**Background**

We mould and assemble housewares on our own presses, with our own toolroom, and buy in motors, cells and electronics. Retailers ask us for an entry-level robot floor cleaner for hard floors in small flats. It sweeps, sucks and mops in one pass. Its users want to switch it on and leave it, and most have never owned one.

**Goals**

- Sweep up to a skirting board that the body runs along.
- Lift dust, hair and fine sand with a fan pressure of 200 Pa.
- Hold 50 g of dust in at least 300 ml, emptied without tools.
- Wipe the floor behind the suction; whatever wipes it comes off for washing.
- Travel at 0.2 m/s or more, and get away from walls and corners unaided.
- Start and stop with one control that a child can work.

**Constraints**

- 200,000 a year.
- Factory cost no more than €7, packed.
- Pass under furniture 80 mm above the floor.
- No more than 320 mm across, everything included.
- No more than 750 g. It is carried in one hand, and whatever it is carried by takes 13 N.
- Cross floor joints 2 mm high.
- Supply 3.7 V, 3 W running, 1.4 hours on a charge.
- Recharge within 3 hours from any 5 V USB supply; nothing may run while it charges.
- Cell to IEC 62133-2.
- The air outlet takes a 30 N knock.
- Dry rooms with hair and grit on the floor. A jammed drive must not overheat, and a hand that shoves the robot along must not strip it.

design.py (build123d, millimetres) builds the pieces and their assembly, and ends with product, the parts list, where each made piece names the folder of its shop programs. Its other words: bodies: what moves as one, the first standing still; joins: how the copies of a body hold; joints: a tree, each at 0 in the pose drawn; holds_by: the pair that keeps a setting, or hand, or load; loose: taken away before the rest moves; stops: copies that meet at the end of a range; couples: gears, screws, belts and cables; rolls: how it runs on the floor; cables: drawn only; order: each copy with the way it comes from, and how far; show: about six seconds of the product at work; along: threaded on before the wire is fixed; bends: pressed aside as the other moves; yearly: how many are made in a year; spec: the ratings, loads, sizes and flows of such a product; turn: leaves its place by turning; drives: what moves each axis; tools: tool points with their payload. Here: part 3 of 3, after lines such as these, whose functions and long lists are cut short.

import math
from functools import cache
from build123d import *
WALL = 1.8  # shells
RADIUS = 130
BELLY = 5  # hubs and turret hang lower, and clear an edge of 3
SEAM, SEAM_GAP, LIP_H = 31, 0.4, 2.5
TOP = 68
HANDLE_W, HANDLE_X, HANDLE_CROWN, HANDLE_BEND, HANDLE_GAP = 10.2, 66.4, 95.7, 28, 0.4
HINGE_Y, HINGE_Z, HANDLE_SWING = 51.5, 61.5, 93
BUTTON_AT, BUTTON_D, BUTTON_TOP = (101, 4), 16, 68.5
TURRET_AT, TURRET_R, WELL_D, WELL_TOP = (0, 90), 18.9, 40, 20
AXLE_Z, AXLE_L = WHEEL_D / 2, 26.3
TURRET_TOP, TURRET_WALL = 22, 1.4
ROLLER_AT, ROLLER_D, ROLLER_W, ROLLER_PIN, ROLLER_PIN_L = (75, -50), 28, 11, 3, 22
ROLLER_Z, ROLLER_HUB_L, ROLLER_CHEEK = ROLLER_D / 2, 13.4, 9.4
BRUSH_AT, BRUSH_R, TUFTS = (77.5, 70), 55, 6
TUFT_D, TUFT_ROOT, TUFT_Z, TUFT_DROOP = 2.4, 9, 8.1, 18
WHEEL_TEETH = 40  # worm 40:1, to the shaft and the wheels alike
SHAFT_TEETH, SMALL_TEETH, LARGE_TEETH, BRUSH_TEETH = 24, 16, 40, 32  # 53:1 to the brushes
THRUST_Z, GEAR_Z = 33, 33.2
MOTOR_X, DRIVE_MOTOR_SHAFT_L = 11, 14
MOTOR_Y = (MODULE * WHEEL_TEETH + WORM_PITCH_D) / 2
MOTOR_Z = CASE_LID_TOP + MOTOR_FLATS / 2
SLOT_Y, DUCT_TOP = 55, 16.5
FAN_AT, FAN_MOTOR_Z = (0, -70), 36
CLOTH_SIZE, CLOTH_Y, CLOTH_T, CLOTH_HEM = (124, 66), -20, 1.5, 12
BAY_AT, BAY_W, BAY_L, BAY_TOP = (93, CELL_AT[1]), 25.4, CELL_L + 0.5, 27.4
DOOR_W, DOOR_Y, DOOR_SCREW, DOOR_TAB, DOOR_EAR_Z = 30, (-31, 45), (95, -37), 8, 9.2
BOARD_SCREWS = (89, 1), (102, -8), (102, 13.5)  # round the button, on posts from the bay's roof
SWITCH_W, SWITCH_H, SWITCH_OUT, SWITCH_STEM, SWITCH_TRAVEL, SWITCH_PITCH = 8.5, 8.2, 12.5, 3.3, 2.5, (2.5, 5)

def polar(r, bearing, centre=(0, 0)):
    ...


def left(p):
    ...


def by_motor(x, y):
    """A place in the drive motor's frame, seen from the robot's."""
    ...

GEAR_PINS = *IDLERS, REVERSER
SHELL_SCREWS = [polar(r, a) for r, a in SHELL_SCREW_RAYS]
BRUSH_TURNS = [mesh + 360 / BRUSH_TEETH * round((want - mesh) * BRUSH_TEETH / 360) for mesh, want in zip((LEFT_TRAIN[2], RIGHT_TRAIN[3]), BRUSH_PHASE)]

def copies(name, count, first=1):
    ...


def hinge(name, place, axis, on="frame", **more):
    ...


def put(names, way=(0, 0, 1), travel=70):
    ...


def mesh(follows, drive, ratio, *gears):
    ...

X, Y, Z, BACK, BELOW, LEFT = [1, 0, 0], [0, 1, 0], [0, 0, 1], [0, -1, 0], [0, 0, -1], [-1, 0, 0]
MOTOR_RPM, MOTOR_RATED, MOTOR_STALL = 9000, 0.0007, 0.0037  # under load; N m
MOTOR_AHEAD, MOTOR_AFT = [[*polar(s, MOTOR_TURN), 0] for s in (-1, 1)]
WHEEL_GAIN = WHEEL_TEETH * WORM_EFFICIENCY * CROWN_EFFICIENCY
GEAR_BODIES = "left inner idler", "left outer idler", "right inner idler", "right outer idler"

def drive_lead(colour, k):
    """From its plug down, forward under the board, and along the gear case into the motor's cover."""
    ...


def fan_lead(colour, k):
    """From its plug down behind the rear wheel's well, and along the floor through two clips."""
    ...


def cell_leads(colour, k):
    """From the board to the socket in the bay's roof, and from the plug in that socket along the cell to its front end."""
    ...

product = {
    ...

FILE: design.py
    "bodies": {
        "frame": ["Lower shell-1"],
        "turret": ["Turret-1", "Turret cap-1", *copies("Turret screw", 2)],
        "drive axle": ["Axle-1", "Crown gear-1", *copies("Drive wheel", 2), *copies("Tyre", 2)],
        "drive shaft": ["Drive shaft-1", "Pinion-1", "Shaft gear-1", "Worm wheel-1"],
        "drive rotor": ["Drive motor shaft-1", "Worm-1"],
        **{name: [f"Idler-{k + 1}"] for k, name in enumerate(GEAR_BODIES)},
        "reversing gear": ["Reversing gear-1"],
        "left brush": ["Brush gear-1", "Brush hub-1", "Brush screw-1", *copies("Tuft", TUFTS)],
        "right brush": ["Brush gear-2", "Brush hub-2", "Brush screw-2", *copies("Tuft", TUFTS, TUFTS + 1)],
        "fan": ["Fan motor shaft-1", "Impeller-1"],
        "left rear wheel": ["Rear wheel-1", "Rear axle-1"],
        "right rear wheel": ["Rear wheel-2", "Rear axle-2"],
        "handle": ["Handle-1", *copies("Handle pin", 2)],
        "button": ["Switch stem-1", "Button-1"],
        "cloth": ["Cloth-1"],
    },
    "joins": [
        ["Lid-1", "Upper shell-1", "snap"],  # its ramps let go at about 12 N, or half that at the finger notch
        ["Bin lid-1", "Bin-1", "snap"],
        ["Filter-1", "Filter frame-1", "glue"],
        ["Inlet seal-1", "Bin-1", "glue"],
        ["Fan seal-1", "Fan cover-1", "glue"],
        ["Bay socket-1", "Lower shell-1", "snap"],
        ["Light guide-1", "Upper shell-1", "press"],  # lightly; the board shuts it in
        ["Impeller-1", "Fan motor shaft-1", "press"],
        ["Worm-1", "Drive motor shaft-1", "press"],
        ["Button-1", "Switch stem-1", "press"],  # lightly; its flange keeps it under the deck
        *[[gear, "Drive shaft-1", "press"] for gear in ("Pinion-1", "Shaft gear-1", "Worm wheel-1")],
        *[[wheel, "Axle-1", "press"] for wheel in ("Crown gear-1", *copies("Drive wheel", 2))],
        *[[f"Tyre-{k}", f"Drive wheel-{k}", "press"] for k in (1, 2)],  # stretched over the rim's bead
        *[[f"Tuft-{k + 1}", f"Brush hub-{k // TUFTS + 1}", "press"] for k in range(2 * TUFTS)],  # a wire anchor in the fold of each tuft bites into the hub
        *[[pin, "Gear case-1", "press"] for pin in copies("Gear pin", len(GEAR_PINS))],  # lightly; the lid shuts them in
        *[[pin, "Handle-1", "press"] for pin in copies("Handle pin", 2)],
        *[[f"Rear axle-{k}", f"Rear wheel-{k}", "press"] for k in (1, 2)],
        *[[tape, "Lower shell-1", "glue"] for tape in copies("Hook pad", 2)],
        *[[part, "Board-1", "solder"] for part in ("Switch-1", "Charging socket-1", "Drive socket-1", "Fan socket-1", "Cell socket-1")],
        ["Motor plug-1", "Drive socket-1", "press"],  # the plugs hold by their contacts and a small detent
        ["Motor plug-2", "Fan socket-1", "press"],
        ["Cell plug-1", "Cell socket-1", "press"],
        ["Cell plug-2", "Bay socket-1", "press"],
    ],
    "joints": [
        hinge("turret", (*TURRET_AT, TURRET_TOP), Z),
        hinge("drive axle", (*TURRET_AT, AXLE_Z), LEFT, "turret"),
        hinge("drive shaft", (*TURRET_AT, GEAR_Z), Z),
        hinge("drive rotor", (*by_motor(MOTOR_X, MOTOR_Y), MOTOR_Z), MOTOR_AFT),
        *[hinge(name, (*p, GEAR_Z), Z) for name, p in zip((*GEAR_BODIES, "reversing gear"), GEAR_PINS)],
        hinge("left brush", (*left(BRUSH_AT), GEAR_Z), Z),
        hinge("right brush", (*BRUSH_AT, GEAR_Z), Z),
        hinge("fan", (*FAN_AT, FAN_MOTOR_Z), Z),
        hinge("left rear wheel", (*left(ROLLER_AT), ROLLER_Z), LEFT),
        hinge("right rear wheel", (*ROLLER_AT, ROLLER_Z), LEFT),
        hinge("handle", (0, HINGE_Y, HINGE_Z), X, range=[0, HANDLE_SWING], holds_by="hand"),
        {"name": "button", "type": "slide", "on": "frame", "moves": "button", "at": [*BUTTON_AT, BUTTON_TOP], "axis": BELOW, "range": [0, SWITCH_TRAVEL], "holds_by": ["Switch stem-1", "Switch-1"]},
        {"name": "cloth", "type": "slide", "on": "frame", "moves": "cloth", "at": [0, CLOTH_Y, CLOTH_T], "axis": BELOW, "range": [0, 20], "loose": True},  # it peels off its hook pads
    ],
    "stops": [
        {"joint": "handle", "at": 0, "between": ["Handle-1", "Upper shell-1"]},
        {"joint": "handle", "at": HANDLE_SWING, "between": ["Handle-1", "Upper shell-1"]},
    ],
    "couples": [
        # A differential: the shaft turns by the turret's angle plus the axle's, and the motor drives it. Here it follows the axle alone
        mesh("drive shaft", "drive axle", 1, "Pinion-1", "Crown gear-1"),
        mesh("drive rotor", "drive shaft", WHEEL_TEETH, "Worm-1", "Worm wheel-1"),
        mesh("left inner idler", "drive shaft", -SHAFT_TEETH / LARGE_TEETH, "Idler-1", "Shaft gear-1"),
        mesh("left outer idler", "left inner idler", -1, "Idler-2", "Idler-1"),
        mesh("left brush", "left outer idler", -LARGE_TEETH / BRUSH_TEETH, "Brush gear-1", "Idler-2"),
        mesh("reversing gear", "drive shaft", -SHAFT_TEETH / SMALL_TEETH, "Reversing gear-1", "Shaft gear-1"),
        mesh("right inner idler", "reversing gear", -SMALL_TEETH / LARGE_TEETH, "Idler-3", "Reversing gear-1"),
        mesh("right outer idler", "right inner idler", -1, "Idler-4", "Idler-3"),
        mesh("right brush", "right outer idler", -LARGE_TEETH / BRUSH_TEETH, "Brush gear-2", "Idler-4"),
    ],
    # The drive motor also turns both brushes, which take about a sixth of its torque, and swivels the turret when the wheels skid.
    "drives": [
        {"joint": "drive axle", "by": ["Drive motor-1", "Drive motor shaft-1"], "rated": MOTOR_RATED * WHEEL_GAIN, "peak": MOTOR_STALL * WHEEL_GAIN, "speed": 6 * MOTOR_RPM / WHEEL_TEETH},
        {"joint": "fan", "by": ["Fan motor-1", "Fan motor shaft-1"], "rated": MOTOR_RATED, "peak": MOTOR_STALL, "speed": 6 * MOTOR_RPM},
    ],
    "tools": [{"on": "Bin-1", "at": [0, 5, 25], "payload_kg": 0.05}],  # a bin full of dust, estimated
    "rolls": {"along": Y, "wheels": [["drive axle", *copies("Tyre", 2)], ["left rear wheel", "Rear wheel-1"], ["right rear wheel", "Rear wheel-2"]], "driven_by": "drive axle"},
    "bends": [[tuft, "Scraper-1"] for tuft in copies("Tuft", 2 * TUFTS)],
    # Rails: 5 V 0.5 A from the charging socket to the charger; 3.7 V from the cell, about 0.6 A running. The cell's own board guards it and all its leads.
    # Drive motor (0.25 A, 1 A stalled): a two-way plug, behind a resettable fuse that holds 0.35 A and trips at 0.7.
    # Fan motor (0.33 A, 1.1 A stalled): a two-way plug, behind one that holds 0.5 A and trips at 1.
    # One transistor feeds both. The button, the only stop, switches it through the charging socket's break contact, so nothing runs while a plug is in.
    # Cell and its thermistor: a keyed three-way plug in the bay, and three leads on to the board, pin to pin: 1 plus (red), 2 minus (black), 3 thermistor (white). No brakes, encoders or other sensors.
    "cables": [
        drive_lead("red", 0),
        drive_lead("blue", 1),
        fan_lead("yellow", 0),
        fan_lead("green", 1),
        *cell_leads("red", 0),
        *cell_leads("black", 1),
        *cell_leads("white", 2),
    ],
    "order": [
        put("Lower shell-1"),
        put(copies("Rear wheel", 2), BELOW, 35),
        put("Rear axle-1", X, 23),
        put("Rear axle-2", LEFT, 23),
        put("Scraper-1"),
        put("Scraper clamp-1"),
        put(copies("Clamp screw", 3)),
        put("Bay socket-1"),
        *[{"group": f"wheel {k}", "steps": [put(f"Drive wheel-{k}"), put(f"Tyre-{k}", X, 10)]} for k in (1, 2)],
        {"group": "axle", "steps": [put("Axle-1"), put("Crown gear-1", X, 20), put("@wheel 1", LEFT, 10), put("@wheel 2", X, 10)]},
        {"group": "shaft", "steps": [put("Drive shaft-1"), put("Pinion-1", BELOW, 10)]},
        {"group": "turret", "steps": [put("Turret-1"), put("@shaft", BELOW, 50), put("Thrust washer-1")]},
        {"group": "drive motor", "steps": [put(["Drive motor-1", "Drive motor shaft-1"]), put("Worm-1", MOTOR_AHEAD, 12)]},
        # The turret stays open until both upper gears are pressed on, with the shaft's bare foot on the anvil. Neck, washer, pins, teeth and worm go in with grease for plastics.
        {"group": "gear case", "steps": [
            put("Gear case-1"), put(copies("Gear pin", len(GEAR_PINS))), put("@turret", BELOW, 45), put("Shaft gear-1"), put("Reversing gear-1"),
            *[put(gear) for gear in (*copies("Idler", 4), *copies("Brush gear", 2))],
            put("Gear case lid-1"), put(copies("Case screw", 2)), put("@drive motor"), put("Worm wheel-1"), put("Motor cover-1"), put(copies("Cover screw", 2)),
            put("@axle", BELOW, 25), put("Turret cap-1", BELOW, 15), put(copies("Turret screw", 2), BELOW, 20)]},
        put("@gear case"),
        put(copies("Foot screw", 4)),
        put(["Fan motor-1", "Fan motor shaft-1"]),
        put("Motor strap-1"),
        put(copies("Strap screw", 2)),
        put("Impeller-1"),  # a pin through the floor backs the motor's shaft
        put("Fan cover-1"),
        put(copies("Fan screw", 4)),
        put("Fan seal-1"),
        put("Grille-1"),
        {"group": "board", "steps": [put("Board-1"), put(["Switch-1", "Switch stem-1"]), put("Charging socket-1"), put(["Drive socket-1", "Fan socket-1", "Cell socket-1"])]},
        # All wiring is done on the open base; no lead goes to the upper shell.
        put("@board"),
        put(copies("Board screw", len(BOARD_SCREWS))),
        put("Button-1"),
        put([*copies("Motor plug", 2), "Cell plug-1"], BACK, 10),
        {"group": "top", "steps": [put("Upper shell-1"), put("Handle-1"), put("Handle pin-1", LEFT, 20), put("Handle pin-2", X, 20), put("Light guide-1", BELOW, 40)]},
        put("@top"),
        put(copies("Shell screw", len(SHELL_SCREWS)), BELOW),
        put("Cell plug-2", BELOW, 30),
        put("Cell-1", BELOW, 30),
        {"put": ["Battery door-1"], "turn": {"at": [BAY_AT[0], DOOR_Y[1], BELLY + WALL / 2], "axis": X, "angle": 8}, "path": [[0, -3, -0.42], [0, 0, -20]]},
        put("Door screw-1", BELOW, 20),
        {"group": "filter", "steps": [put("Filter frame-1"), put("Filter-1", BELOW, 10)]},

        {"group": "bin", "steps": [put("Bin-1"), put("Inlet seal-1", BELOW, 15), put("@filter"), put("Bin lid-1")]},
        put("@bin"),
        put("Lid-1"),
        *[step for k in (0, 1) for step in (
            {"group": f"brush {k + 1}", "steps": [put(f"Brush hub-{k + 1}"), *[
                put(f"Tuft-{k * TUFTS + i + 1}", (*polar(1, BRUSH_TURNS[k] + 360 * i / TUFTS), -math.tan(math.radians(TUFT_DROOP))), 10) for i in range(TUFTS)]]},
            put(f"@brush {k + 1}", BELOW, 20))],
        put(copies("Brush screw", 2), BELOW, 15),
        put(copies("Hook pad", 2), BELOW, 10),
        put("Cloth-1", BELOW, 10),
    ],
    "show": [
        {"move": {"button": SWITCH_TRAVEL}, "seconds": 0.3},
        {"move": {"button": SWITCH_TRAVEL - 1}, "seconds": 0.1},
        {"light": True, "seconds": 0.2},
        {"move": {"drive axle": 1350, "fan": 7200}, "seconds": 2.4, "steady": True},
        {"move": {"turret": 360, "drive axle": 1530, "fan": 10800}, "seconds": 1.2, "steady": True},
        {"move": {"drive axle": 2070, "fan": 14400}, "seconds": 1, "steady": True},
        {"move": {"button": SWITCH_TRAVEL}, "seconds": 0.1},
        {"move": {"button": 0}, "seconds": 0.2},
        {"move": {"handle": 90}, "seconds": 0.8},
    ],
    "spec": {
        "size": [None, None, BUTTON_TOP],
        "grams": 600,
        "volts": 3.7,
        "watts": 3,
        "run_hours": 1.4,
        "loads": [
            {"on": "Handle-1", "newtons": 13, "way": Z, "at": [0, HANDLE_CROWN, TOP]},  # twice the robot's weight
            {"on": "Grille-1", "newtons": 30, "way": Y, "at": [0, -RADIUS, SEAM]},  # a knock
        ],
        "flows": [{"of": "air", "bar": 0.002, "in": [0, SLOT_Y, BELLY + 2], "out": [0, -122, SEAM], "bore": 6}],
    },
}
